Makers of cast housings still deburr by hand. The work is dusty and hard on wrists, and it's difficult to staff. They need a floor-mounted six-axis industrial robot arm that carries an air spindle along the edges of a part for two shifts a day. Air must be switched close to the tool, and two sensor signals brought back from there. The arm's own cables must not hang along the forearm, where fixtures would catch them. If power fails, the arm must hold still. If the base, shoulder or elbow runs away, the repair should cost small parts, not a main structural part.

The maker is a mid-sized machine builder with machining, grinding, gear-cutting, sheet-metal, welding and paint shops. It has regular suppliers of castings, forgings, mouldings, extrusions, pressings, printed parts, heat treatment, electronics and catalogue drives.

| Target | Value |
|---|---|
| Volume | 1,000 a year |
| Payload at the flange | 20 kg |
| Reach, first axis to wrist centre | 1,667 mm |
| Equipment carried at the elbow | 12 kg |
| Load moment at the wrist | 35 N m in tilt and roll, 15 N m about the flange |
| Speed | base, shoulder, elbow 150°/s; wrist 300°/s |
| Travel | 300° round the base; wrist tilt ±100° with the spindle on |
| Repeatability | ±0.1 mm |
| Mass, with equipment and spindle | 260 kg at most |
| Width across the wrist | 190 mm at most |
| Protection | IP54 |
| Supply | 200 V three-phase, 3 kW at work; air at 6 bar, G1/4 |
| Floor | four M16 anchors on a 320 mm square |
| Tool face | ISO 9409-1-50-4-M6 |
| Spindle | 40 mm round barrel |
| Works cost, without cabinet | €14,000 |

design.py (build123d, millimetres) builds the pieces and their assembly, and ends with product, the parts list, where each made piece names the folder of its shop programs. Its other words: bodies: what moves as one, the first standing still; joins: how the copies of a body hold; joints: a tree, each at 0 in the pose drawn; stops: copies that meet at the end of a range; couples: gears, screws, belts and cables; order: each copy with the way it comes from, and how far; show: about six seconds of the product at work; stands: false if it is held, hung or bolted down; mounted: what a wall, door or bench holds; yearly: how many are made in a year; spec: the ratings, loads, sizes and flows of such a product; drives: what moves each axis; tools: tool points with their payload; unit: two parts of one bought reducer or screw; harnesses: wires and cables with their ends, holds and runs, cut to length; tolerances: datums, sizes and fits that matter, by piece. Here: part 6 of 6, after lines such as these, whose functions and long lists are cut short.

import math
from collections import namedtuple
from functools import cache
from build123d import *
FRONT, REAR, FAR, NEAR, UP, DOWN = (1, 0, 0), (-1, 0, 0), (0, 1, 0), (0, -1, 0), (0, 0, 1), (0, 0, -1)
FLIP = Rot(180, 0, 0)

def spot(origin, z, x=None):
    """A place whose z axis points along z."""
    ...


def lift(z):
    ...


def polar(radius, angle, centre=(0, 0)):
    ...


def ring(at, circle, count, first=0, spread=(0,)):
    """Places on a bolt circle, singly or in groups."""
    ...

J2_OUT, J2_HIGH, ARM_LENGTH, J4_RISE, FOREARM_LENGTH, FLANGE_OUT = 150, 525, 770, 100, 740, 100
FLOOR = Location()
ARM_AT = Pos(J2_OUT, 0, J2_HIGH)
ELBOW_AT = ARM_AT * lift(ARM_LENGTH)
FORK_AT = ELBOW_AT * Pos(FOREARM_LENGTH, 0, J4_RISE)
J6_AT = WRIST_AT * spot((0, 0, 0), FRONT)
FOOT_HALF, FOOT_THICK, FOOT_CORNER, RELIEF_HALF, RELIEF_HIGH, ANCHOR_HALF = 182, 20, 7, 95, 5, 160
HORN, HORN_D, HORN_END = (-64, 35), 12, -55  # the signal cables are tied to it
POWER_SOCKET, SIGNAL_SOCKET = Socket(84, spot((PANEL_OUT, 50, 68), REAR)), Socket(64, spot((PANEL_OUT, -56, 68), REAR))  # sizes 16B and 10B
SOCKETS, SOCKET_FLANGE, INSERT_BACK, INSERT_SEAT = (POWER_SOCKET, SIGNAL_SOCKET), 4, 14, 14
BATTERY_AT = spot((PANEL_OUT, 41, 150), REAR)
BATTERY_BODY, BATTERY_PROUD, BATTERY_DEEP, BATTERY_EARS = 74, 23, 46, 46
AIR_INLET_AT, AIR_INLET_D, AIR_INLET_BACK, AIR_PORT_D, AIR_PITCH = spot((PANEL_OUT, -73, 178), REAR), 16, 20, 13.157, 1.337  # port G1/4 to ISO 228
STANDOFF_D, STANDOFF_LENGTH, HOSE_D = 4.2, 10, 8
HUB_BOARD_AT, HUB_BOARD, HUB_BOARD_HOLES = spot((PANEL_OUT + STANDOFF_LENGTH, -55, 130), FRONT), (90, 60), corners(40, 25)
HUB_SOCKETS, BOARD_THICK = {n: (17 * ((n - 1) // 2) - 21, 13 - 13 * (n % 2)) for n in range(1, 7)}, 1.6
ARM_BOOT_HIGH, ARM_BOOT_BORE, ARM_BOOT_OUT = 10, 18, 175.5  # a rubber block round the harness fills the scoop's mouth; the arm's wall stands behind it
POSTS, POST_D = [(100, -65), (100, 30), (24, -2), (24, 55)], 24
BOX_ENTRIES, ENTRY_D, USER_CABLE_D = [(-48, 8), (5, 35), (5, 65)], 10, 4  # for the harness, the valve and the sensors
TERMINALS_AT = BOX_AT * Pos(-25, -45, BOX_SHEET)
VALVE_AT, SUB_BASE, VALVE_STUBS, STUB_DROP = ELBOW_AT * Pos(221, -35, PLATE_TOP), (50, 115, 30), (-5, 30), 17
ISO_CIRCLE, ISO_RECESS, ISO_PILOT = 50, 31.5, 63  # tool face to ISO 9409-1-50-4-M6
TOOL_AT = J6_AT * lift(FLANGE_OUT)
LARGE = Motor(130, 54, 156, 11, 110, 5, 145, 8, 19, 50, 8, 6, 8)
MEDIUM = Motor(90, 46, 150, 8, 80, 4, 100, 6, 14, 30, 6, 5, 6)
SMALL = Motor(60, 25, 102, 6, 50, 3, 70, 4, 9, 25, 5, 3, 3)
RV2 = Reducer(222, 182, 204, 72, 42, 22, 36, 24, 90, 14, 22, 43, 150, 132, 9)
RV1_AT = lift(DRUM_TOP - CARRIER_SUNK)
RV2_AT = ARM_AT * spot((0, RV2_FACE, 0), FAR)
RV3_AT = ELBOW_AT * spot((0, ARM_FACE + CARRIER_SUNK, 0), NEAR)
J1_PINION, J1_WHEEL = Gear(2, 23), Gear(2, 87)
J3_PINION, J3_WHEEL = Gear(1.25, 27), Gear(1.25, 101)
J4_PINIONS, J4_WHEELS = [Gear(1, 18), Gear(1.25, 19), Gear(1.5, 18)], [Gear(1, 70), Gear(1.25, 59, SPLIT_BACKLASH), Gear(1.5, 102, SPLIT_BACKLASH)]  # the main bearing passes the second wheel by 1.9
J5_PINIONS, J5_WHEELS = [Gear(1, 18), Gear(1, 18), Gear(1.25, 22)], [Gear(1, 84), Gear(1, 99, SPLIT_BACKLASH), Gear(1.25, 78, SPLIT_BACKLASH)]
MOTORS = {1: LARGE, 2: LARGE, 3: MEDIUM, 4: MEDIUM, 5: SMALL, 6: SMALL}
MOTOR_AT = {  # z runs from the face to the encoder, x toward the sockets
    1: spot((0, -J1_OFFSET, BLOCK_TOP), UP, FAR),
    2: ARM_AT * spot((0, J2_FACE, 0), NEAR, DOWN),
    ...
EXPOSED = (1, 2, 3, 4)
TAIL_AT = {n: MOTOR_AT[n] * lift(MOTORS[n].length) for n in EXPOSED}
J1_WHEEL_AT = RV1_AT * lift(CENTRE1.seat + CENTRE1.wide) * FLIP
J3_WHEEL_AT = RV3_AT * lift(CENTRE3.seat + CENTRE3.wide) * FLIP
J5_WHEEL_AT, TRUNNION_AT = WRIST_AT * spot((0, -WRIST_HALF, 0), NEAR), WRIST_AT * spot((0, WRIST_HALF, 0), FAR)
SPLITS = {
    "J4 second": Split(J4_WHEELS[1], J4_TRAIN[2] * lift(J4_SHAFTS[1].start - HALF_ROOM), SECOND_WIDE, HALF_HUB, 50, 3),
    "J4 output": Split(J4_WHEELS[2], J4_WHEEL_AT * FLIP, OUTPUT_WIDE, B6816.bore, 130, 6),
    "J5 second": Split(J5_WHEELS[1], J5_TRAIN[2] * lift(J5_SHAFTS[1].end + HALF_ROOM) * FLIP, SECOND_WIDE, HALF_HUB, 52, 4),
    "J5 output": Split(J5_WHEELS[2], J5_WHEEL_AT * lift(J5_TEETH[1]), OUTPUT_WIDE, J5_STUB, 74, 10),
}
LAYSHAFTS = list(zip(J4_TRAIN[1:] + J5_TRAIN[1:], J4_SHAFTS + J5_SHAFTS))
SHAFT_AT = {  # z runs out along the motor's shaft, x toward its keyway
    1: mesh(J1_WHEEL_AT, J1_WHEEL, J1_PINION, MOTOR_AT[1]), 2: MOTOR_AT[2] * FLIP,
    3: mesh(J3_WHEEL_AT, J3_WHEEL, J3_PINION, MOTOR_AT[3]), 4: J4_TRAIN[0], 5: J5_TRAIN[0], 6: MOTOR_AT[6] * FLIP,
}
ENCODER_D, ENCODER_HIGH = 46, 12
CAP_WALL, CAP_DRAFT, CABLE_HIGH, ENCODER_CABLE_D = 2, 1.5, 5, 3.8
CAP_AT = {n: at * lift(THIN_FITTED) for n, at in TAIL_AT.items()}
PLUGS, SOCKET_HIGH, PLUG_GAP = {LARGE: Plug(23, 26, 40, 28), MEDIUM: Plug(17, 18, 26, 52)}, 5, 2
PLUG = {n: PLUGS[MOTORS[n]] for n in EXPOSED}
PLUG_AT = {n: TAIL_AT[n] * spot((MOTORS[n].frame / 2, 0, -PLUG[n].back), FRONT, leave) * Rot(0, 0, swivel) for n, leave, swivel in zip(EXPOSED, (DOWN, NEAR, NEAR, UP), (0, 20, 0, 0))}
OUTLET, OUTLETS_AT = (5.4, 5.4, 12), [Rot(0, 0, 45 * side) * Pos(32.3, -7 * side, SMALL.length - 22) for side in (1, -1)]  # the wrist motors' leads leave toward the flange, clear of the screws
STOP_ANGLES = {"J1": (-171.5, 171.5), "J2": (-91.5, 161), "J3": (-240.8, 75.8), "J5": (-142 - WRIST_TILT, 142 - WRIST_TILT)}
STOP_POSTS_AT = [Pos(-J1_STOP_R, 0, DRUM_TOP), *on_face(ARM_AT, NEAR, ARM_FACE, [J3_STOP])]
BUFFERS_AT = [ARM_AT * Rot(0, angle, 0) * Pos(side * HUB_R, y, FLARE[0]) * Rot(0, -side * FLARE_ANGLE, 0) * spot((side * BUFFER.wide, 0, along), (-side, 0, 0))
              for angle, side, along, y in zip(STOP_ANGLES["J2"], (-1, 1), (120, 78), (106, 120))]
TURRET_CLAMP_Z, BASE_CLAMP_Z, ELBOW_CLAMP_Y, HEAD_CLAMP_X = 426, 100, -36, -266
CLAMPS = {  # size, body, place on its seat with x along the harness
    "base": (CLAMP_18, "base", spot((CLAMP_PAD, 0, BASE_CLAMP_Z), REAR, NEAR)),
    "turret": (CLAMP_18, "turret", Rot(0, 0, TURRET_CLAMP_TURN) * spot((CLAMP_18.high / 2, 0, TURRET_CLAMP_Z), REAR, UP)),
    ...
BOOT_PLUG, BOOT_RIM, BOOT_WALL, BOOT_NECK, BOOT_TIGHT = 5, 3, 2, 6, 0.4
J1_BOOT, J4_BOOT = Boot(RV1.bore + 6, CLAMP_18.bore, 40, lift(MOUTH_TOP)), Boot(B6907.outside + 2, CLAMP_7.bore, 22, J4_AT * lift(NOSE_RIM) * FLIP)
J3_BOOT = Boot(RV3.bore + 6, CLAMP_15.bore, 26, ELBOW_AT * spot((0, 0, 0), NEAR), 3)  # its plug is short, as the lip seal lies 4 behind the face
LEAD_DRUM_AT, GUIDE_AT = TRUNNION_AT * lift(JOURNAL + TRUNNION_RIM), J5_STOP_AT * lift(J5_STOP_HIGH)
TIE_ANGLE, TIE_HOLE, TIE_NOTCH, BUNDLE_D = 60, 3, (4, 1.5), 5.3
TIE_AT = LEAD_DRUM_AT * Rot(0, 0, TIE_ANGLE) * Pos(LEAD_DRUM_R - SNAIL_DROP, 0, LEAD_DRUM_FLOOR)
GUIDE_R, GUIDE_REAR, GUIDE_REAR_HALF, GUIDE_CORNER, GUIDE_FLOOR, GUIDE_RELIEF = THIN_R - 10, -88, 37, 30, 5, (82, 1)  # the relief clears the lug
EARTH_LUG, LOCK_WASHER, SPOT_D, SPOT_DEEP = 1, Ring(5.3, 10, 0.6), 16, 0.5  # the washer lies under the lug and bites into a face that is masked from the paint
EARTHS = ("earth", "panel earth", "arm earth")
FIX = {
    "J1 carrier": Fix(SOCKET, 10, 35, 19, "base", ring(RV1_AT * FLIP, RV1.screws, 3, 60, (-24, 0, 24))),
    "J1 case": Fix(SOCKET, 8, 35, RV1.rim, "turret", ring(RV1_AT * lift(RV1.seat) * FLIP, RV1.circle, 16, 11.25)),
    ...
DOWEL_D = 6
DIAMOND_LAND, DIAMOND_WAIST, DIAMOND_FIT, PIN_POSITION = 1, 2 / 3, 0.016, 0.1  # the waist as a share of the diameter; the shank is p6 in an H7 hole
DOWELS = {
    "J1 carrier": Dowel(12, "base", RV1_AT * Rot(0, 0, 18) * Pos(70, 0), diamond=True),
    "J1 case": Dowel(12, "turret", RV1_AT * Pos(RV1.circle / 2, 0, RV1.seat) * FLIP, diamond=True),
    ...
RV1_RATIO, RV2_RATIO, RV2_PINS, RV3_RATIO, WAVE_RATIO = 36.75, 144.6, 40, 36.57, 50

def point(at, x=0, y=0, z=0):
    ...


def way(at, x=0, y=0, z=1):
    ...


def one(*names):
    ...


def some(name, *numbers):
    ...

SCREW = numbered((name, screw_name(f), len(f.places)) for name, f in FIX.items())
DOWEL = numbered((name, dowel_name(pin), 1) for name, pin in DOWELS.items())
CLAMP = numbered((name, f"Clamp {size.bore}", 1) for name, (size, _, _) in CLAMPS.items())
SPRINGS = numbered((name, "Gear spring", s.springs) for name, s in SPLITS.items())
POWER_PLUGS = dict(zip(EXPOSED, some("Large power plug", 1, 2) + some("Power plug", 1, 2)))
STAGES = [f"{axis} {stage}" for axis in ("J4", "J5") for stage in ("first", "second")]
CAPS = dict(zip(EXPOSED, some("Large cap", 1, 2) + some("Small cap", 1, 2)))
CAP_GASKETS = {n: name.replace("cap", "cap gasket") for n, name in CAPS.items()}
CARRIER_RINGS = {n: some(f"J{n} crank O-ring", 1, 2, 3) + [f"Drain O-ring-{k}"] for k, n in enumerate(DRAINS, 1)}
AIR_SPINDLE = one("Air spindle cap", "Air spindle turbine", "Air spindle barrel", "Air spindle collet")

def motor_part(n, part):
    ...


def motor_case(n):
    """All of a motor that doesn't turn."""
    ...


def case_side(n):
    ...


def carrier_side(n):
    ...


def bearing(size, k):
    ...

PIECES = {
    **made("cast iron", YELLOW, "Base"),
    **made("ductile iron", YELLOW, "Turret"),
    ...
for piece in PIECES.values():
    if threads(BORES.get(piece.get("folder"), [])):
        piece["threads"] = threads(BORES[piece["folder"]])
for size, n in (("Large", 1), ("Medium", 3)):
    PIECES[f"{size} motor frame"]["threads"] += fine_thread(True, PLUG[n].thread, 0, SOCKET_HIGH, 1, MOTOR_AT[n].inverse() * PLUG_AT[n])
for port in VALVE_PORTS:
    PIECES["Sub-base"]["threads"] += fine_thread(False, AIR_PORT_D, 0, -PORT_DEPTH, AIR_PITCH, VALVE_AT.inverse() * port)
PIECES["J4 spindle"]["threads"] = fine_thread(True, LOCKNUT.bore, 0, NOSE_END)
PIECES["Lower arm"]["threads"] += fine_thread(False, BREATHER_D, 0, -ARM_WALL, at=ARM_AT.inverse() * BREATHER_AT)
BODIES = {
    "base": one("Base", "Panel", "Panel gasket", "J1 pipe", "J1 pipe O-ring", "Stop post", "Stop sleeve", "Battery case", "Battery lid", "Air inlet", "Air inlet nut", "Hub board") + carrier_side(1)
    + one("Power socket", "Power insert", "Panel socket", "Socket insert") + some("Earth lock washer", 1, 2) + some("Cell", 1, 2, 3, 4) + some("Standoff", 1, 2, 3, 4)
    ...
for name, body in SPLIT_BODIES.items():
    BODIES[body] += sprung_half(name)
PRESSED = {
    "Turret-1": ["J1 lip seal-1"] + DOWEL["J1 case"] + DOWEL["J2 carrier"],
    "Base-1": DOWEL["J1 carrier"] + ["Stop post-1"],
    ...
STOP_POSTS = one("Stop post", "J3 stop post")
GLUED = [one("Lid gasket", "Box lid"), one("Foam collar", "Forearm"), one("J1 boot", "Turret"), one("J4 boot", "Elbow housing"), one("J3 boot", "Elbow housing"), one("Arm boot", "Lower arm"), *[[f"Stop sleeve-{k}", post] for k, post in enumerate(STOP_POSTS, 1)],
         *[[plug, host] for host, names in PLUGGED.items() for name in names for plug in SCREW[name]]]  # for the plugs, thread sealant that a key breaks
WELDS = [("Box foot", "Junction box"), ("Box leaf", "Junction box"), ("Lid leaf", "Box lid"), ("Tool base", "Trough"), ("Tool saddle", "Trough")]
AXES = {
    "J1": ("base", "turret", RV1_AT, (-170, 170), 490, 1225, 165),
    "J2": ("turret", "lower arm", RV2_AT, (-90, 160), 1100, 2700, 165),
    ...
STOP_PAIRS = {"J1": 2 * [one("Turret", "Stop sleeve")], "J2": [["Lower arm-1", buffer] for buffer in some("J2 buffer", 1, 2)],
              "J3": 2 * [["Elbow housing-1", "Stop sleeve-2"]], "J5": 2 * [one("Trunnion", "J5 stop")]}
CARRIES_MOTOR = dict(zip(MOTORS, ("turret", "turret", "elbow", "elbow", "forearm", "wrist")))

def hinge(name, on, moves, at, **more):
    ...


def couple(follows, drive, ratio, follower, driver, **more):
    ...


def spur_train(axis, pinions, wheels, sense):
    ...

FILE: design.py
def pin_holes(at, *names):
    """The holes for a casting's diamond pins; each is reamed in the set-up that cuts its reducer's pilot."""
    return {"features": [{"at": point(at.inverse() * DOWELS[name].at, z=-4), "d": DOWEL_D, "size": "H7", "position": PIN_POSITION} for name in names]}


def put(names, side=None, travel=60):
    return {"put": [names] if isinstance(names, str) else names, **({"from": list(side), "travel": travel} if side else {})}


def screw_in(name):
    return put(SCREW[name], way(FIX[name].places[0]), FIX[name].length + 12)


def fit(names, fix, travel=60):
    """Puts pieces on from the side of their screws' heads, and screws them down."""
    return [put(names, way(FIX[fix].places[0]), travel), screw_in(fix)]


def group(name, *steps):
    return {"group": name, "steps": list(steps)}


def motor_group(n):
    out, side, back = way(SHAFT_AT[n]), way(SHAFT_AT[n], 1, 0, 0), way(MOTOR_AT[n])
    key, gear, washer = {1: ("Key 6-1", "J1 pinion-1", "Washer 8-1"), 2: ("Key 6-2", "J2 input-1", None), 3: ("Key 5-1", "J3 pinion-1", "Washer 6-1"),
                         4: ("Key 5-2", "J4 pinion-1", None), 5: ("Key 3-1", "J5 pinion-1", "Washer 4-1"), 6: ("Key 3-2", "J6 wave generator-1", None)}[n]
    steps = [put(motor_case(n) + [motor_part(n, "rotor")]), put(motor_part(n, "O-ring"), out)]
    steps += [put(key, side, 10), put(gear, out), *([put(washer, out)] if washer else []), screw_in(f"J{n} end")]
    if n in EXPOSED:
        steps.append(put(CAP_GASKETS[n], back))
    return group(f"motor {n}", *steps)


def input_group(n, at, size):
    """A hollow reducer's input sleeve comes loose; it stands on the anvil while its bearing is pressed on, and then slides into the reducer."""
    return group(f"input {n}", put(f"J{n} input-1"), *fit(f"J{n} centre gear-1", f"J{n} wheel"), put(bearing(size, 1), way(at)))


def reducer_group(n, at, o_ring):
    steps = [put(case_side(n) + carrier_side(n)), put(o_ring, way(at), 90)]
    if n != 2:
        steps += [put(f"@input {n}", way(at)), *fit(f"@pipe {n}", f"J{n} pipe", 150)]
    return group(f"reducer {n}", *steps)


def split_group(name, wheel):
    up = way(SPLITS[name].at)
    return group(f"{name} pair", put(wheel), put(SPRINGS[name], up, 10), put(f"{name} half-1", up, 20))


def layshaft_group(k):
    stage, (at, shaft) = STAGES[k], LAYSHAFTS[k]
    wheel = f"@{stage} pair" if stage in SPLITS else f"{stage} wheel-1"
    return group(stage, put(f"{stage} shaft-1"), put(f"Key 4-{k + 1}", way(at, 1, 0, 0), 20), put(wheel, way(at, 0, 0, 1 if shaft.wheel > shaft.start else -1), 40))


def fit_train(first, side, *between):
    """The bearings in a gear room's floor, then both layshafts."""
    return [*[put(bearing("16001", 2 * k + 1), side) for k in (first, first + 1)], *between, *[put(f"@{STAGES[k]}", side) for k in (first, first + 1)]]


CASE_COVER = one("Case cover", "J4 lip seal") + bearing("16001", 2) + bearing("16001", 4)
# Each bearing is pressed by its tight ring first, and then slides home by the other.
# The J4 gears are meshed in view, with the case's cover pushed forward on the tube; it is drawn back onto its dowels afterwards, and opens the same way for service.
# Boots and clamps are closed over the laid harness, with all motors in place.
ORDER = [
    *[motor_group(n) for n in MOTORS],
    *[split_group(name, f"{name} {'wheel' if name in STAGES else 'gear'}-1") for name in SPLITS if name != "J5 output"],
    *[layshaft_group(k) for k in range(len(STAGES))],
    *[group(f"pipe {n}", put(f"J{n} pipe-1"), put(f"J{n} pipe O-ring-1", way(at), 140)) for n, at in ((1, RV1_AT), (3, RV3_AT))],
    input_group(1, RV1_AT, "6813"), input_group(3, RV3_AT, "6809"),
    reducer_group(1, RV1_AT, "J1 reducer O-ring-1"), reducer_group(2, RV2_AT, "J2 reducer O-ring-1"), reducer_group(3, RV3_AT, "J3 reducer O-ring-1"),
    *[group(f"stop {k}", put(post), put(f"Stop sleeve-{k}", way(at), 40)) for k, (post, at) in enumerate(zip(STOP_POSTS, STOP_POSTS_AT), 1)],
    group("pinned arm", put("Lower arm-1"), put(DOWEL["J2 case"], NEAR), screw_in("arm plugs"), put("Arm breather-1", FAR, 20)),
    group("foot", put("Base-1"), put("@stop 1", UP), put(DOWEL["J1 carrier"], UP), screw_in("base plugs"), screw_in("J1 drain"), put(CARRIER_RINGS[1], UP)),
    group("pedestal", put("Turret-1"), put("J1 lip seal-1", DOWN, 130), put(DOWEL["J1 case"], DOWN), *fit("@reducer 1", "J1 case", 150),
          *fit("@foot", "J1 carrier"), put("Floor gasket-1", DOWN), *fit("Floor plate-1", "floor plate")),
    group("J6 drive", put("J6 adapter-1"), put("J6 O-ring-1", way(J6_AT)), put(one("J6 circular spline", "J6 flexspline", "J6 roller bearing"), way(J6_AT)), screw_in("wave case"), *fit("@motor 6", "motor 6")),
    group("gear case cover", put("Case cover-1"), put("J4 lip seal-1", REAR), *[put(bearing("16001", k), REAR) for k in (2, 4)]),
    group("J4 output", put("J4 spindle-1"), put(bearing("6816", 1), REAR, 150), put("@J4 output pair", FRONT), put("@gear case cover", FRONT)),
    group("J5 output", put("J5 hub-1"), put(bearing("6810", 1), FAR), put(DOWEL["J5 front"] + DOWEL["J5 rear"], FAR), put("J5 output gear-1", NEAR)),
    group("tool flange", put("Tool flange-1"), put(DOWEL["flange"], way(J6_AT, z=-1)), put(DOWEL["tool"], way(J6_AT))),
    group("trunnion", put("Trunnion-1"), put("Shim-1", NEAR), put(bearing("6809", 2), NEAR), put(DOWEL["trunnion top"] + DOWEL["trunnion foot"], NEAR)),
    group("gear cover", put("Gear cover-1"), *[put(bearing("16001", k), FAR) for k in (6, 8)]),
    group("forearm", put("Forearm-1"), put("J5 lip seal-1", NEAR), put("Wrist body-1", way(J6_AT), 200), *fit("@trunnion", "trunnion"),
          put(DOWEL["stop top"] + DOWEL["stop foot"], FAR), put("J5 stop-1", FAR), put("Lead drum-1", FAR), *fit("Lead guide-1", "J5 stop"), *fit("@motor 5", "motor 5", 130),
          *fit_train(2, NEAR, *fit("@J5 output", "J5 wheel"), put(SPRINGS["J5 output"], NEAR), put("J5 output half-1", NEAR), *fit("Washer 6-6", "J5 half")),
          put(DOWEL["cheek rear"] + DOWEL["cheek front"], NEAR), put("Gear gasket-1", NEAR), *fit("@gear cover", "gear cover"), screw_in("J5 grease"), put("Head gasket-1", FAR), put("Foam collar-1", FAR),
          put(DOWEL["adapter top"] + DOWEL["adapter foot"], way(J6_AT)), *fit("@J6 drive", "adapter", 130),
          *fit("@tool flange", "flange"), put(DOWEL["spindle"], REAR), *fit("@J4 output", "spindle")),
    group("elbow", put("Elbow housing-1"), put("J3 lip seal-1", FAR, 110), put("J4 rear lip seal-1", REAR, 130), put(DOWEL["J3 case"], FAR), *fit("@reducer 3", "J3 case", 120),
          *fit("@motor 3", "motor 3", 200), *fit("@motor 4", "motor 4", 90), *fit_train(0, FRONT), put(DOWEL["case near"] + DOWEL["case far"], FRONT),
          put("Case gasket-1", FRONT), screw_in("J3 grease")),
    group("upper arm", put("@forearm"), {**put("@elbow", REAR, 200), "aside": dict.fromkeys(CASE_COVER, [120, 0, 0])}, put(bearing("6907", 1), REAR, 120), put("Locknut-1", REAR, 120),
          *[put(screw, FRONT, 32) for screw in SCREW["case cover"]], screw_in("J4 grease")),
    group("panel", put("Panel-1"), put(some("Standoff", 1, 2, 3, 4), REAR), *fit(one("Power socket", "Panel socket"), "sockets"), *fit(one("Power insert", "Socket insert"), "inserts"),
          *fit("Battery case-1", "battery case"), put("Air inlet-1", REAR), put("Air inlet nut-1", FRONT), *fit("Hub board-1", "hub board"), *fit("Earth lock washer-2", "panel earth")),
    group("box", put("Box foot-1"), put("Junction box-1", UP), put("Box leaf-1", FRONT), put(some("Clinch nut", 1, 2), FRONT, 20), put(some("Box grommet", 1, 2) + ["Blind grommet-1"], UP, 100)),
    group("lid", put("Box lid-1"), put("Lid leaf-1", FRONT), put("Lid gasket-1", DOWN)),
    group("bracket", put("Trough-1"), put(one("Tool base", "Tool saddle"), way(TOOL_AT, 0, 1, 0))),
    put("@pedestal"), screw_in("J1 grease"), *fit("Cable bracket-1", "bracket"),
    *[put(piece, way(at), 50) for k, at in enumerate(BUFFERS_AT) for piece in (f"J2 buffer-{k + 1}", SCREW["J2 stops"][k])],
    put(DOWEL["J2 carrier"] + ["J2 carrier O-ring-1"], FAR), put("@reducer 2", FAR, 12), screw_in("J2 carrier"), *fit("@motor 2", "motor 2", 200), *fit("@motor 1", "motor 1", 100),
    *fit("@pinned arm", "J2 case", 100), screw_in("J2 grease"), put("Low gasket-1", FAR), *fit("Low cover-1", "low cover"),
    *fit("Earth lock washer-3", "arm earth"), put(DOWEL["J3 carrier"], NEAR), put("@stop 2", NEAR), put(CARRIER_RINGS[3], NEAR), screw_in("J3 drain"),
    put("@upper arm", NEAR), screw_in("J3 carrier"), *fit("Earth lock washer-1", "earth", 80), *fit("Cable guard-1", "guard", 20),
    *fit("Elbow plate-1", "plate"), put("@box", UP), put(some("Washer 6", 2, 3, 4, 5), UP, 20), screw_in("box"), *fit("Terminals-1", "terminals", 100),
    *fit("Sub-base-1", "sub-base"), put(one("Port plug", "Silencer"), FRONT, 20), *fit(one("Valve body", "Valve solenoid"), "valve"), put("Valve top-1", UP),
    *[put(plug, way(PLUG_AT[n]), 8) for n, plug in POWER_PLUGS.items()],
    put("J1 boot-1", UP, BOOT_PLUG + 2), put("J3 boot-1", NEAR, J3_BOOT.plug + 2), put("Arm boot-1", DOWN, ARM_BOOT_HIGH), put("J4 boot-1", REAR, 20), *[step for name in CLAMPS if name != "base" for step in fit(CLAMP[name], f"{name} clamp", 15)],
    *[put(names, REAR, 340) for names in (CLAMP["base"], SCREW["base clamp"])],
    *[step for n in EXPOSED for step in (put(f"Cap grommet-{n}", way(CAP_AT[n]), 20), *fit(CAPS[n], f"cap {n}", 20))],
    put("Panel gasket-1", REAR), *fit("@panel", "panel"), put(some("Cell", 1, 2, 3, 4), REAR, 70), *fit("Battery lid-1", "battery lid"),
    put("Top gasket-1", FAR), *fit("Top cover-1", "top cover"), *fit("Motor cover-1", "motor cover"), put("Cheek gasket-1", FAR), *fit("Cheek cover-1", "cheek cover"), put("@lid", UP), put("Hinge pin-1", NEAR, 200), screw_in("lid"),
    *fit("@bracket", "tool"), put(AIR_SPINDLE, way(TOOL_AT, 0, 1, 0)), *fit("Clamp cap-1", "clamp cap"),
]

# ---------------------------------------------------------------- wiring
# The cabinet holds the six servo amplifiers, the brake relays, the stop circuit and the valve's output; it reaches the arm through the panel's two sockets.
#   rail                 source                       load                                     way
#   200 V three-phase    amplifiers 1 and 2           J1, J2 motors, 12 A (36 A peak)          40 A contacts, 2.5 mm2, M23 plugs of 28 A
#   200 V three-phase    amplifiers 3 and 4           J3, J4 motors, 5 A (15 A peak)           16 A contacts, 0.75 mm2, M17 plugs of 14 A
#   200 V three-phase    amplifiers 5 and 6           J5, J6 motors, 1.6 A (5 A peak)          16 A contacts, 0.34 mm2, Micro-Fit pairs of 5 A under the motor cover
#   24 V brakes          brake relays, off at a stop  six spring brakes, 0.8, 0.5 and 0.3 A    power socket, a pair beside each motor's phases
#   5 V encoders         cabinet, fused on the hub    six encoders, 0.08 A each, RS-485        signal socket, hub board, screened twisted pairs
#   4 V back-up          four cells, hub regulator    the encoders' turn counters, 1 mA        the encoders' cables; the cabinet reads the cells on SENSE
#   24 V equipment       cabinet's output             valve 0.1 A, two spare inputs            signal socket, terminals in the junction box
#   earth                cabinet                      each motor, base, panel and lower arm    the power insert's leading contacts and earth bar
#   air, 6 bar           inlet on the panel           valve, 5 l/s at a loss of 0.4 bar        8 mm hose, bore 5.5
# Motors and encoders are fed by loose, fine-stranded PTFE cores, sleeved where they lie in the open; the data pairs' screens run as FG from each encoder's case to the signal socket.
# Cores and cables lie loose and greased through J1, J3 and J4, so that each twists by itself, and are clamped with the joint in the middle of its range.
# J1 twists them by 170 degrees each way over 220 mm on its axis, J3 by 158 over 200: up to 790 a metre, where the screened pairs bear 820 and the thickest cores 1340.
# The stiffer hose spreads its twist over the whole run, 260 degrees a metre at most.
# J5 doesn't twist the J6 leads: they lie still in the trunnion, and only bend, in a rolling loop between the tie on their drum and the clamp in the thin cheek.
# Port 2 of the valve is plugged, so it is shut at rest and blows from port 4. The loose hose from there to the spindle belongs to the cell and is left off
Feed = namedtuple("Feed", "mm2 amps brake")  # rated amps of a phase, and of the brake
FEEDS = {LARGE: Feed(2.5, 12, 0.8), MEDIUM: Feed(0.75, 5, 0.5), SMALL: Feed(0.34, 1.6, 0.3)}
FIRST_CONTACT, EARTH_BAR = dict(zip(MOTORS, (1, 8, 15, 20, 25, 30))), 34  # the earth bar's terminals count on after the last contact
PAIR_AT = {(name, n): FORK_AT * Pos(HEAD_CLAMP_X + 22, 0, 0) * Rot(turn, 0, 0) * Rot(0, 50, 0) * lift(32)
           for name, n, turn in (("motor", 5, 170), ("encoder", 5, 10), ("motor", 6, -80), ("encoder", 6, -35))}
PAIR_BY = {"motor": "Micro-Fit 2x3", "encoder": "Micro-Fit 2x4"}


def end(on, by, at, **more):
    return {**({"on": on} if on else {}), "by": by, "at": point(at), "out": way(at), "row": way(at, 0, 1, 0), **more}


def lead(at, *points):
    return [point(at, *p) for p in points]


def earth_lug(name, out):
    at = FIX[name].places[0] * lift(LOCK_WASHER.wide)
    return {"on": SCREW[name][0], "by": "ring M5", "at": point(at), "out": list(out), "row": way(at)}


def motor_cores(n):
    feed = FEEDS[MOTORS[n]]
    return [*[(f"J{n}{phase}", "black", feed.amps) for phase in "UVW"], (f"J{n}BK+", "brown", feed.brake), (f"J{n}BK-", "blue", feed.brake), ("PE", "green-yellow", 0)]


def motor_wires(n):
    return [[net, f"power.{EARTH_BAR + n if net == 'PE' else FIRST_CONTACT[n] + k}", f"motor{n}.{k + 1}", f"{0.34 if 'BK' in net else FEEDS[MOTORS[n]].mm2} mm2 PTFE flex 600 V {colour}", amps]
            for k, (net, colour, amps) in enumerate(motor_cores(n))]


def encoder_cores(n):
    return [("+5V", "red", 0.08), ("GND", "black", 0.08), ("BAT", "orange", 0.001), ("GND", "brown", 0.001), (f"SD{n}+", "white", 0.03), (f"SD{n}-", "blue", 0.03), ("FG", "grey", 0)]


def encoder_supply(n, start, finish):
    return [[net, f"{start}.{k}", f"{finish}.{k}", f"AWG28 PTFE flex {colour}", amps] for k, (net, colour, amps) in enumerate(encoder_cores(n)[:4], 1)]


def encoder_pair(n, start, finish):
    return {"kind": "1x2x0.05 PTFE twisted pair screened robot cable", "d": 2.2, "from": start, "to": finish,
            "cores": [[net, str(k), str(k), colour, amps] for k, (net, colour, amps) in enumerate(encoder_cores(n)[4:], 5)]}


def clamp_hold(name):
    size, _, at = CLAMPS[name]
    return {"by": CLAMP[name][0], "at": point(at, z=size.high / 2), "along": way(at, 1, 0, 0), "after": CLAMP[name][0]}


def sleeved(*via, cover="braid"):
    return {"via": list(via), "cover": cover}


def lead_harness(name, n):
    return "J6 leads" if n == 6 else f"J{n} {name} lead"


def motor_leads(n, names, runs, **holds):
    """A wrist motor's own leads, from the strain relief of their outlets to their plugs under the motor cover; those of J6 are threaded before their motor goes home."""
    ends, wires, cables = {}, [], []
    for name in names:
        outlet, plug = f"{name} outlet", f"{name} plug"
        ends[outlet] = end(motor_part(n, "frame"), "lead", MOTOR_AT[n] * OUTLETS_AT[list(PAIR_BY).index(name)] * FLIP, pitch=1, after="@J6 drive")
        ends[plug] = end(None, PAIR_BY[name], PAIR_AT[name, n], body="forearm", mates=f"Arm.{name}{n}", keyed="numbered sleeves")
        if name == "motor":
            wires += [[net, f"{plug}.{k}", f"{outlet}.{k}", f"AWG22 PTFE flex 600 V {colour}", amps] for k, (net, colour, amps) in enumerate(motor_cores(n), 1)]
        else:
            wires += encoder_supply(n, plug, outlet)
            cables.append(encoder_pair(n, plug, outlet))
    return {"name": lead_harness(names[0], n), "after": "Foam collar-1", "ends": ends, "holds": holds, "runs": runs, "wires": wires, "cables": cables}


def round_j5(radius, *angles):
    """Points on the way of the J6 leads, just over their guide's floor."""
    return [point(GUIDE_AT, *polar(radius, a), GUIDE_FLOOR + BUNDLE_D / 2 + 0.5) for a in angles]


DRUM_TIE = {"tie": "Lead drum-1", "at": point(TIE_AT, BUNDLE_D / 2, 0, BUNDLE_D / 2 + 2), "along": way(TIE_AT, 0, -1, 0)}
J5_LOOP = round_j5(21, 30) + round_j5(23, -30, -80) + round_j5(36, -140) + round_j5(45, 180) + round_j5(41, 135) + round_j5(31, 90, 60, 30, 0, -30, -60, -90) + lead(GUIDE_AT, (-30, -32, 5), (-65, -30, -4))

HARNESSES = [
    {"name": "Arm", "after": POWER_PLUGS[4],
     "ends": {
         "power": end("Power socket-1", "heavy-duty 44", POWER_SOCKET.at * lift(-INSERT_BACK) * FLIP, drawn="Power insert-1", amps=16, mm2=4),
         "signal": end("Panel socket-1", "heavy-duty 42", SIGNAL_SOCKET.at * lift(-INSERT_BACK) * FLIP, drawn="Socket insert-1", amps=10),
         **{f"hub{n}": {"board": "Hub board-1", "ref": f"J{n}", "keyed": "numbered sleeves"} for n in MOTORS},
         "hub": {"board": "Hub board-1", "ref": "J7"},
         **{name: earth_lug(name, out) for name, out in zip(EARTHS, (FAR, FAR, DOWN))},
         "air": end("Air inlet-1", "fitting", AIR_INLET_AT * lift(-AIR_INLET_BACK) * FLIP),
         **{f"motor{n}": end(motor_part(n, "frame"), f"M{plug.thread} 6", PLUG_AT[n] * spot((plug.length, 0, plug.d / 2 + PLUG_GAP), FRONT), drawn=POWER_PLUGS[n], keyed="numbered sleeves")
            for n, plug in PLUG.items()},
         **{f"encoder{n}": end(motor_part(n, "encoder"), "JST GH 7", TAIL_AT[n] * spot((ENCODER_D / 2, 0, CABLE_HIGH), FRONT, UP)) for n in EXPOSED},
         **{f"{name}{n}": end(None, PAIR_BY[name], at * FLIP, body="forearm", mates=f"{lead_harness(name, n)}.{name} plug", keyed="numbered sleeves") for (name, n), at in PAIR_AT.items()},
         "box": end("Terminals-1", "ferrule", TERMINALS_AT * lift(34), pitch=6),
         "valve air": end("Sub-base-1", "fitting", VALVE_AT * spot((-7, VALVE_STUBS[0], -STUB_DROP), REAR))},
     "holds": {**{name: clamp_hold(name) for name in CLAMPS if name != "cheek"},
               "boot": {"by": "J4 boot-1", "at": point(J4_BOOT.at, z=J4_BOOT.high - BOOT_NECK / 2), "along": list(FRONT), "after": "J4 boot-1"},
               "horn": {"tie": "Base-1", "at": [HORN_END - 15, HORN[0], HORN[1] + HORN_D / 2 + 10], "along": list(FRONT)},
               **{f"tie{n}": {"tie": POWER_PLUGS[n], "at": point(PLUG_AT[n], PLUG[n].length - 4, 0, PLUG[n].d + PLUG_GAP + 3), "along": way(PLUG_AT[n], 1, 0, 0)} for n in (1, 2, 3)},
               "post": {"tie": "Elbow housing-1", "at": point(ELBOW_AT, *polar(POST_D / 2 + 6.5, 250, POSTS[2]), 185), "along": list(UP)}},
     "runs": [
         {"via": ["power", 375, [-100, 62, 72], [0, 108, 62], [85, 78, 66], "base"], "cover": "ties"},
         ["power", 125, [-135, 45, 50], "earth"], ["power", 100, [-140, 40, 92], "panel earth"],
         ["signal", 150, [-130, -84, 72], [-100, -84, 62], "horn"], {"via": ["signal", 85, [-135, -55, 90], "hub"], "cover": "twisted"},
         *[[f"hub{n}", 172 + y, point(HUB_BOARD_AT, x, y - 4, 45), [-112, x / 2 - 52, 88], [-102, -62, 60], "horn"] for n, (x, y) in HUB_SOCKETS.items()],
         ["air", 230, [-112, -85, 160], [-115, -100, 110], [-120, -78, 65], "horn"], {"via": ["horn", 297, [-25, -32, 47], [15, 40, 40], [78, 58, 52], "base"], "cover": "ties"},
         ["base", 650, [90, -70, 104], [12, -110, 110], [-62, -78, 118], [-62, -15, 130], [-15, 2, 170], [0, 0, 225], [0, 0, 380], "turret"],
         sleeved("turret", 70, "motor1", cover="sleeve"), sleeved("turret", 68, "tie1", 140, [0, -20, 555], [0, -55, 559], "encoder1", cover="sleeve"),
         sleeved("turret", 170, [10, -15, 460], [48, -48, 462], "motor2", cover="sleeve"),
         sleeved("turret", 170, [14, -18, 455], [55, -54, 440], "tie2", 135, [160, -95, 432], [156, -116, 452], [150, -116, 478], "encoder2", cover="sleeve"),
         sleeved("turret", 510, [-35, 14, 468], [-100, 36, 450], [-128, 78, 412], [-132, 128, 360], [-105, 168, 295], [-48, 180, 276], "bracket"),
         sleeved("bracket", 525, *lead(ARM_AT, (-100, 210, -115), (-50, 260, -5), (-10, 210, 125)), "arm foot"), ["arm foot", 105, point(ARM_AT, -30, 172, 262), "arm earth"],
         ["arm foot", 860, *lead(ARM_AT, (0, 174, 300), (0, 148, 385), (0, 138, 445), (0, 160, 520), (0, 215, 620), (0, 245, 690), (0, 228, 748), (0, 170, 770), (0, 60, 770)), "elbow"],
         sleeved("elbow", 115, *lead(ELBOW_AT, (6, -62, -14), (26, -90, -48)), "motor3", cover="sleeve"),
         sleeved("elbow", 120, point(ELBOW_AT, 14, -68, -35), "tie3", 112, *lead(ELBOW_AT, (80, -115, -74), (81, -146, -64), (80, -150, -41)), "encoder3", cover="sleeve"),
         sleeved("elbow", 135, *lead(ELBOW_AT, (-20, -56, 10), (-72, -62, 30)), "motor4", cover="sleeve"),
         sleeved("elbow", 132, *lead(ELBOW_AT, (-25, -60, 16), (-66, -74, 34), (-77, -80, 59)), "encoder4", cover="sleeve"),
         sleeved("elbow", 262, *lead(ELBOW_AT, (-20, -68, 16), (-44, -46, 38), (-44, -24, 72), (-36, -22, 120)), "post"),
         sleeved("post", 210, *lead(ELBOW_AT, (20, -27, 250), (28, -52, 315)), "box", cover="sleeve"), ["post", 224, *lead(ELBOW_AT, (40, -32, 222), (120, -40, 228)), "valve air"],
         sleeved("elbow", 128, *lead(ELBOW_AT, (-20, -57, 4), (-56, -32, 12)), "tail"),
         sleeved("tail", 95, point(ELBOW_AT, -58, -3, 88), "boot"), ["boot", 520, point(ELBOW_AT, 200, 0, J4_RISE), "head"],
         *[["head", 46 if name == "motor" else 44.5, f"{name}{n}"] for name, n in PAIR_AT]],
     "wires": [
         *[["PE", f"power.{EARTH_BAR + len(MOTORS) + k}", f"{name}.1", "2.5 mm2 PTFE flex green-yellow"] for k, name in enumerate(EARTHS, 1)],
         *[wire for n in MOTORS for wire in motor_wires(n) + encoder_supply(n, f"hub{n}", f"encoder{n}")],
         *[[net, f"signal.{20 + k}", f"box.{k}", f"0.34 mm2 PTFE flex {colour}", 0.2]
           for k, (net, colour) in enumerate((("VALVE", "black"), ("0V", "blue"), ("+24V", "brown"), ("IN1", "white"), ("IN2", "grey"), ("PE", "green-yellow")), 1)],
         *[[f"SD{n}{pole}", f"signal.{2 * n - k}", f"hub.{2 * n - k}", f"AWG26 {colour}", 0.03] for n in MOTORS for k, pole, colour in ((1, "+", "white"), (0, "-", "blue"))],
         *[[net, f"signal.{k}", f"hub.{k}", wire, amps]
           for k, (net, wire, amps) in enumerate((("5V_IN", "AWG22 red", 0.5), ("GND", "AWG22 black", 0.5), ("SENSE", "AWG26 orange", 0.001), ("FG", "AWG22 grey", 0)), 13)]],
     "cables": [*[encoder_pair(n, f"hub{n}", f"encoder{n}") for n in MOTORS], {"kind": "PU hose 8x5.5", "d": HOSE_D, "from": "air", "to": "valve air"}]},
    *[motor_leads(5, [name], [[f"{name} outlet", 105, *lead(FORK_AT, (-152, 12, 33 * side), (-185, -6, 36 * side)), f"{name} plug"]]) for name, side in zip(PAIR_BY, (-1, 1))],

    motor_leads(6, list(PAIR_BY), [
        *[[f"{name} outlet", length, "fork"] for name, length in zip(PAIR_BY, (42, 38))],
        ["fork", 72, *lead(TRUNNION_AT, (-2, -4, 0), (-1, -5.5, 9), (-5, -5, 17), (-9, 0, 23), (-9, 8, 27), (-2, 15, 29)), "drum"],
        sleeved("drum", 390, *J5_LOOP, "cheek"),
        *[["cheek", length, *lead(FORK_AT, (-122, 56.5, 27), (-150, 52, 39), way_on), f"{name} plug"] for name, length, way_on in zip(PAIR_BY, (150, 145), ((-200, 42, 30), (-185, 30, 38)))]],
        fork={"at": point(TRUNNION_AT, -12, -4, -7), "along": way(TRUNNION_AT, 1, 0.2, 0.3), "body": "wrist"}, drum=DRUM_TIE, cheek=clamp_hold("cheek")),
    {"name": "Valve", "after": POWER_PLUGS[4],
     "ends": {"box": end("Terminals-1", "ferrule", TERMINALS_AT * spot((21, -12, 16), FRONT, DOWN), pitch=6), "valve": end("Sub-base-1", "lead", VALVE_AT * spot((-7, VALVE_STUBS[1], -STUB_DROP), REAR))},
     "runs": [["box", 320, *lead(ELBOW_AT, (101, -70, 282), (81, -15, 292), (73, 0, 247), (96, -2, 219)), "valve"]],
     "cables": [{"kind": "2x0.25 cable", "d": USER_CABLE_D, "from": "box", "to": "valve", "cores": [["VALVE", "1", "1", "brown", 0.1], ["0V", "2", "2", "blue", 0.1]]}]},
    {"name": "Battery", "after": "Hub board-1",
     "ends": {"cells": end("Battery case-1", "lead", BATTERY_AT * spot((-BATTERY_BODY / 2, -10, -38), REAR)), "hub": {"board": "Hub board-1", "ref": "J8"}},
     "runs": [["cells", 45, "hub"]],
     "wires": [["CELLS", "cells.1", "hub.1", "AWG24 red", 0.01], ["GND", "cells.2", "hub.2", "AWG24 black", 0.01]]},
]

product = {
    "name": "Six-axis industrial robot arm, 20 kg, with an air spindle",
    "yearly": 1000,
    "pieces": PIECES,
    "bodies": BODIES,
    "joins": [[copy, host, "press"] for host, guests in PRESSED.items() for copy in guests] + [[*one(*pair), "weld"] for pair in WELDS]
    + [[*pair, "glue"] for pair in GLUED] + [["Air spindle barrel-1", "Clamp cap-1", "clamp"]],
    "joints": [
        *[hinge(name, on, moves, at, range=list(span)) for name, (on, moves, at, span, *_) in AXES.items()],
        hinge("J1 centre gear", "turret", "J1 centre gear", J1_WHEEL_AT), hinge("J3 centre gear", "elbow", "J3 centre gear", J3_WHEEL_AT),
        *[hinge(f"J2 crank {k}", "turret", f"J2 crank {k}", at) for k, at in enumerate(ring(RV2_AT * lift(RV2.plate), RV2.cranks, 3), 1)],
        *[hinge(f"{stage} shaft", on, f"{stage} shaft", at) for stage, on, (at, _) in zip(STAGES, ("elbow", "elbow", "forearm", "forearm"), LAYSHAFTS)],
        *[hinge(f"J{n} rotor", on, f"J{n} rotor", SHAFT_AT[n]) for n, on in CARRIES_MOTOR.items()],
    ],
    "stops": [{"joint": joint, "at": angle, "between": pair} for joint, angles in STOP_ANGLES.items() for angle, pair in zip(angles, STOP_PAIRS[joint])],
    "couples": [
        couple("J1 centre gear", "J1", RV1_RATIO, "J1 input", "J1 crankshaft", unit=True),
        couple("J1 rotor", "J1 centre gear", -J1_WHEEL.teeth / J1_PINION.teeth, "J1 pinion", "J1 centre gear"),
        *[{"follows": f"J2 crank {k}", "drive": "J2", "ratio": RV2_PINS, "between": [f"J2 crankshaft-{k}", "J2 case-1"], "unit": True} for k in (1, 2, 3)],
        couple("J2 rotor", "J2 crank 1", -RV2_RATIO / RV2_PINS, "J2 input", "J2 crankshaft", unit=True),
        couple("J3 centre gear", "J3", -RV3_RATIO, "J3 input", "J3 crankshaft", unit=True),
        couple("J3 rotor", "J3 centre gear", -J3_WHEEL.teeth / J3_PINION.teeth, "J3 pinion", "J3 centre gear"),
        *spur_train("J4", J4_PINIONS, J4_WHEELS, 1), *spur_train("J5", J5_PINIONS, J5_WHEELS, -1),
        couple("J6 rotor", "J6", -WAVE_RATIO, "J6 wave generator", "J6 flexspline", unit=True),
    ],
    "drives": [{"joint": name, "by": [motor_part(n, "stator"), motor_part(n, "rotor")], "rated": rated, "peak": peak, "speed": speed, "brake": True}
               for n, (name, (*_, rated, peak, speed)) in enumerate(AXES.items(), 1)],
    "tools": [{"on": "Tool flange-1", "at": point(TOOL_AT), "payload_kg": 20}],
    "tolerances": {"Base": pin_holes(FLOOR, "J1 carrier"), "Turret": pin_holes(FLOOR, "J1 case", "J2 carrier"),
                   "Lower arm": pin_holes(ARM_AT, "J2 case", "J3 carrier"), "Elbow housing": pin_holes(ELBOW_AT, "J3 case"),
                   # dowels that carry J5's torque are round: a carbide reamer is run through their holes with the pieces screwed together, and these stay a set
                   "together": [["Wrist body", "J5 hub"], ["J5 hub", "J5 output gear"], ["Wrist body", "Trunnion"], ["Forearm", "J5 stop"]]},
    "harnesses": HARNESSES,
    "order": ORDER,
    "show": [
        {"move": {"J1": -45, "J2": 30, "J3": -5, "J4": 0, "J5": 20, "J6": 0}, "seconds": 1.3},
        {"move": {"J1": -35, "J2": 42, "J3": -12, "J4": -35, "J5": 25, "J6": -120}, "seconds": 0.8},
        {"move": {"J1": 35, "J2": 42, "J3": -12, "J4": 35, "J5": 25, "J6": 120}, "seconds": 1.8, "steady": True},
        {"move": {"J1": 50, "J2": 10, "J3": 15, "J4": 120, "J5": -120, "J6": 340}, "seconds": 1.3},
        {"move": dict.fromkeys(AXES, 0), "seconds": 1.4},
    ],
    "stands": False,
    "mounted": ["Base-1"],  # on four M16 anchors of the floor
    # watts is the supply at work, not the sum of the motors; ip is the aim for every closed room, that of the lower arm among them
    "spec": {"grams": 229000, "volts": 200, "watts": 3000, "ip": 54, "mates": [["Tool flange-1", f"PCD {ISO_CIRCLE}"], ["Base-1", f"holes {2 * ANCHOR_HALF}"], ["Air inlet-1", "G1/4"]],
             "loads": [{"on": "Tool flange-1", "newtons": 200, "way": list(DOWN)}, {"on": "Elbow plate-1", "newtons": 120, "way": list(DOWN)}]},
}
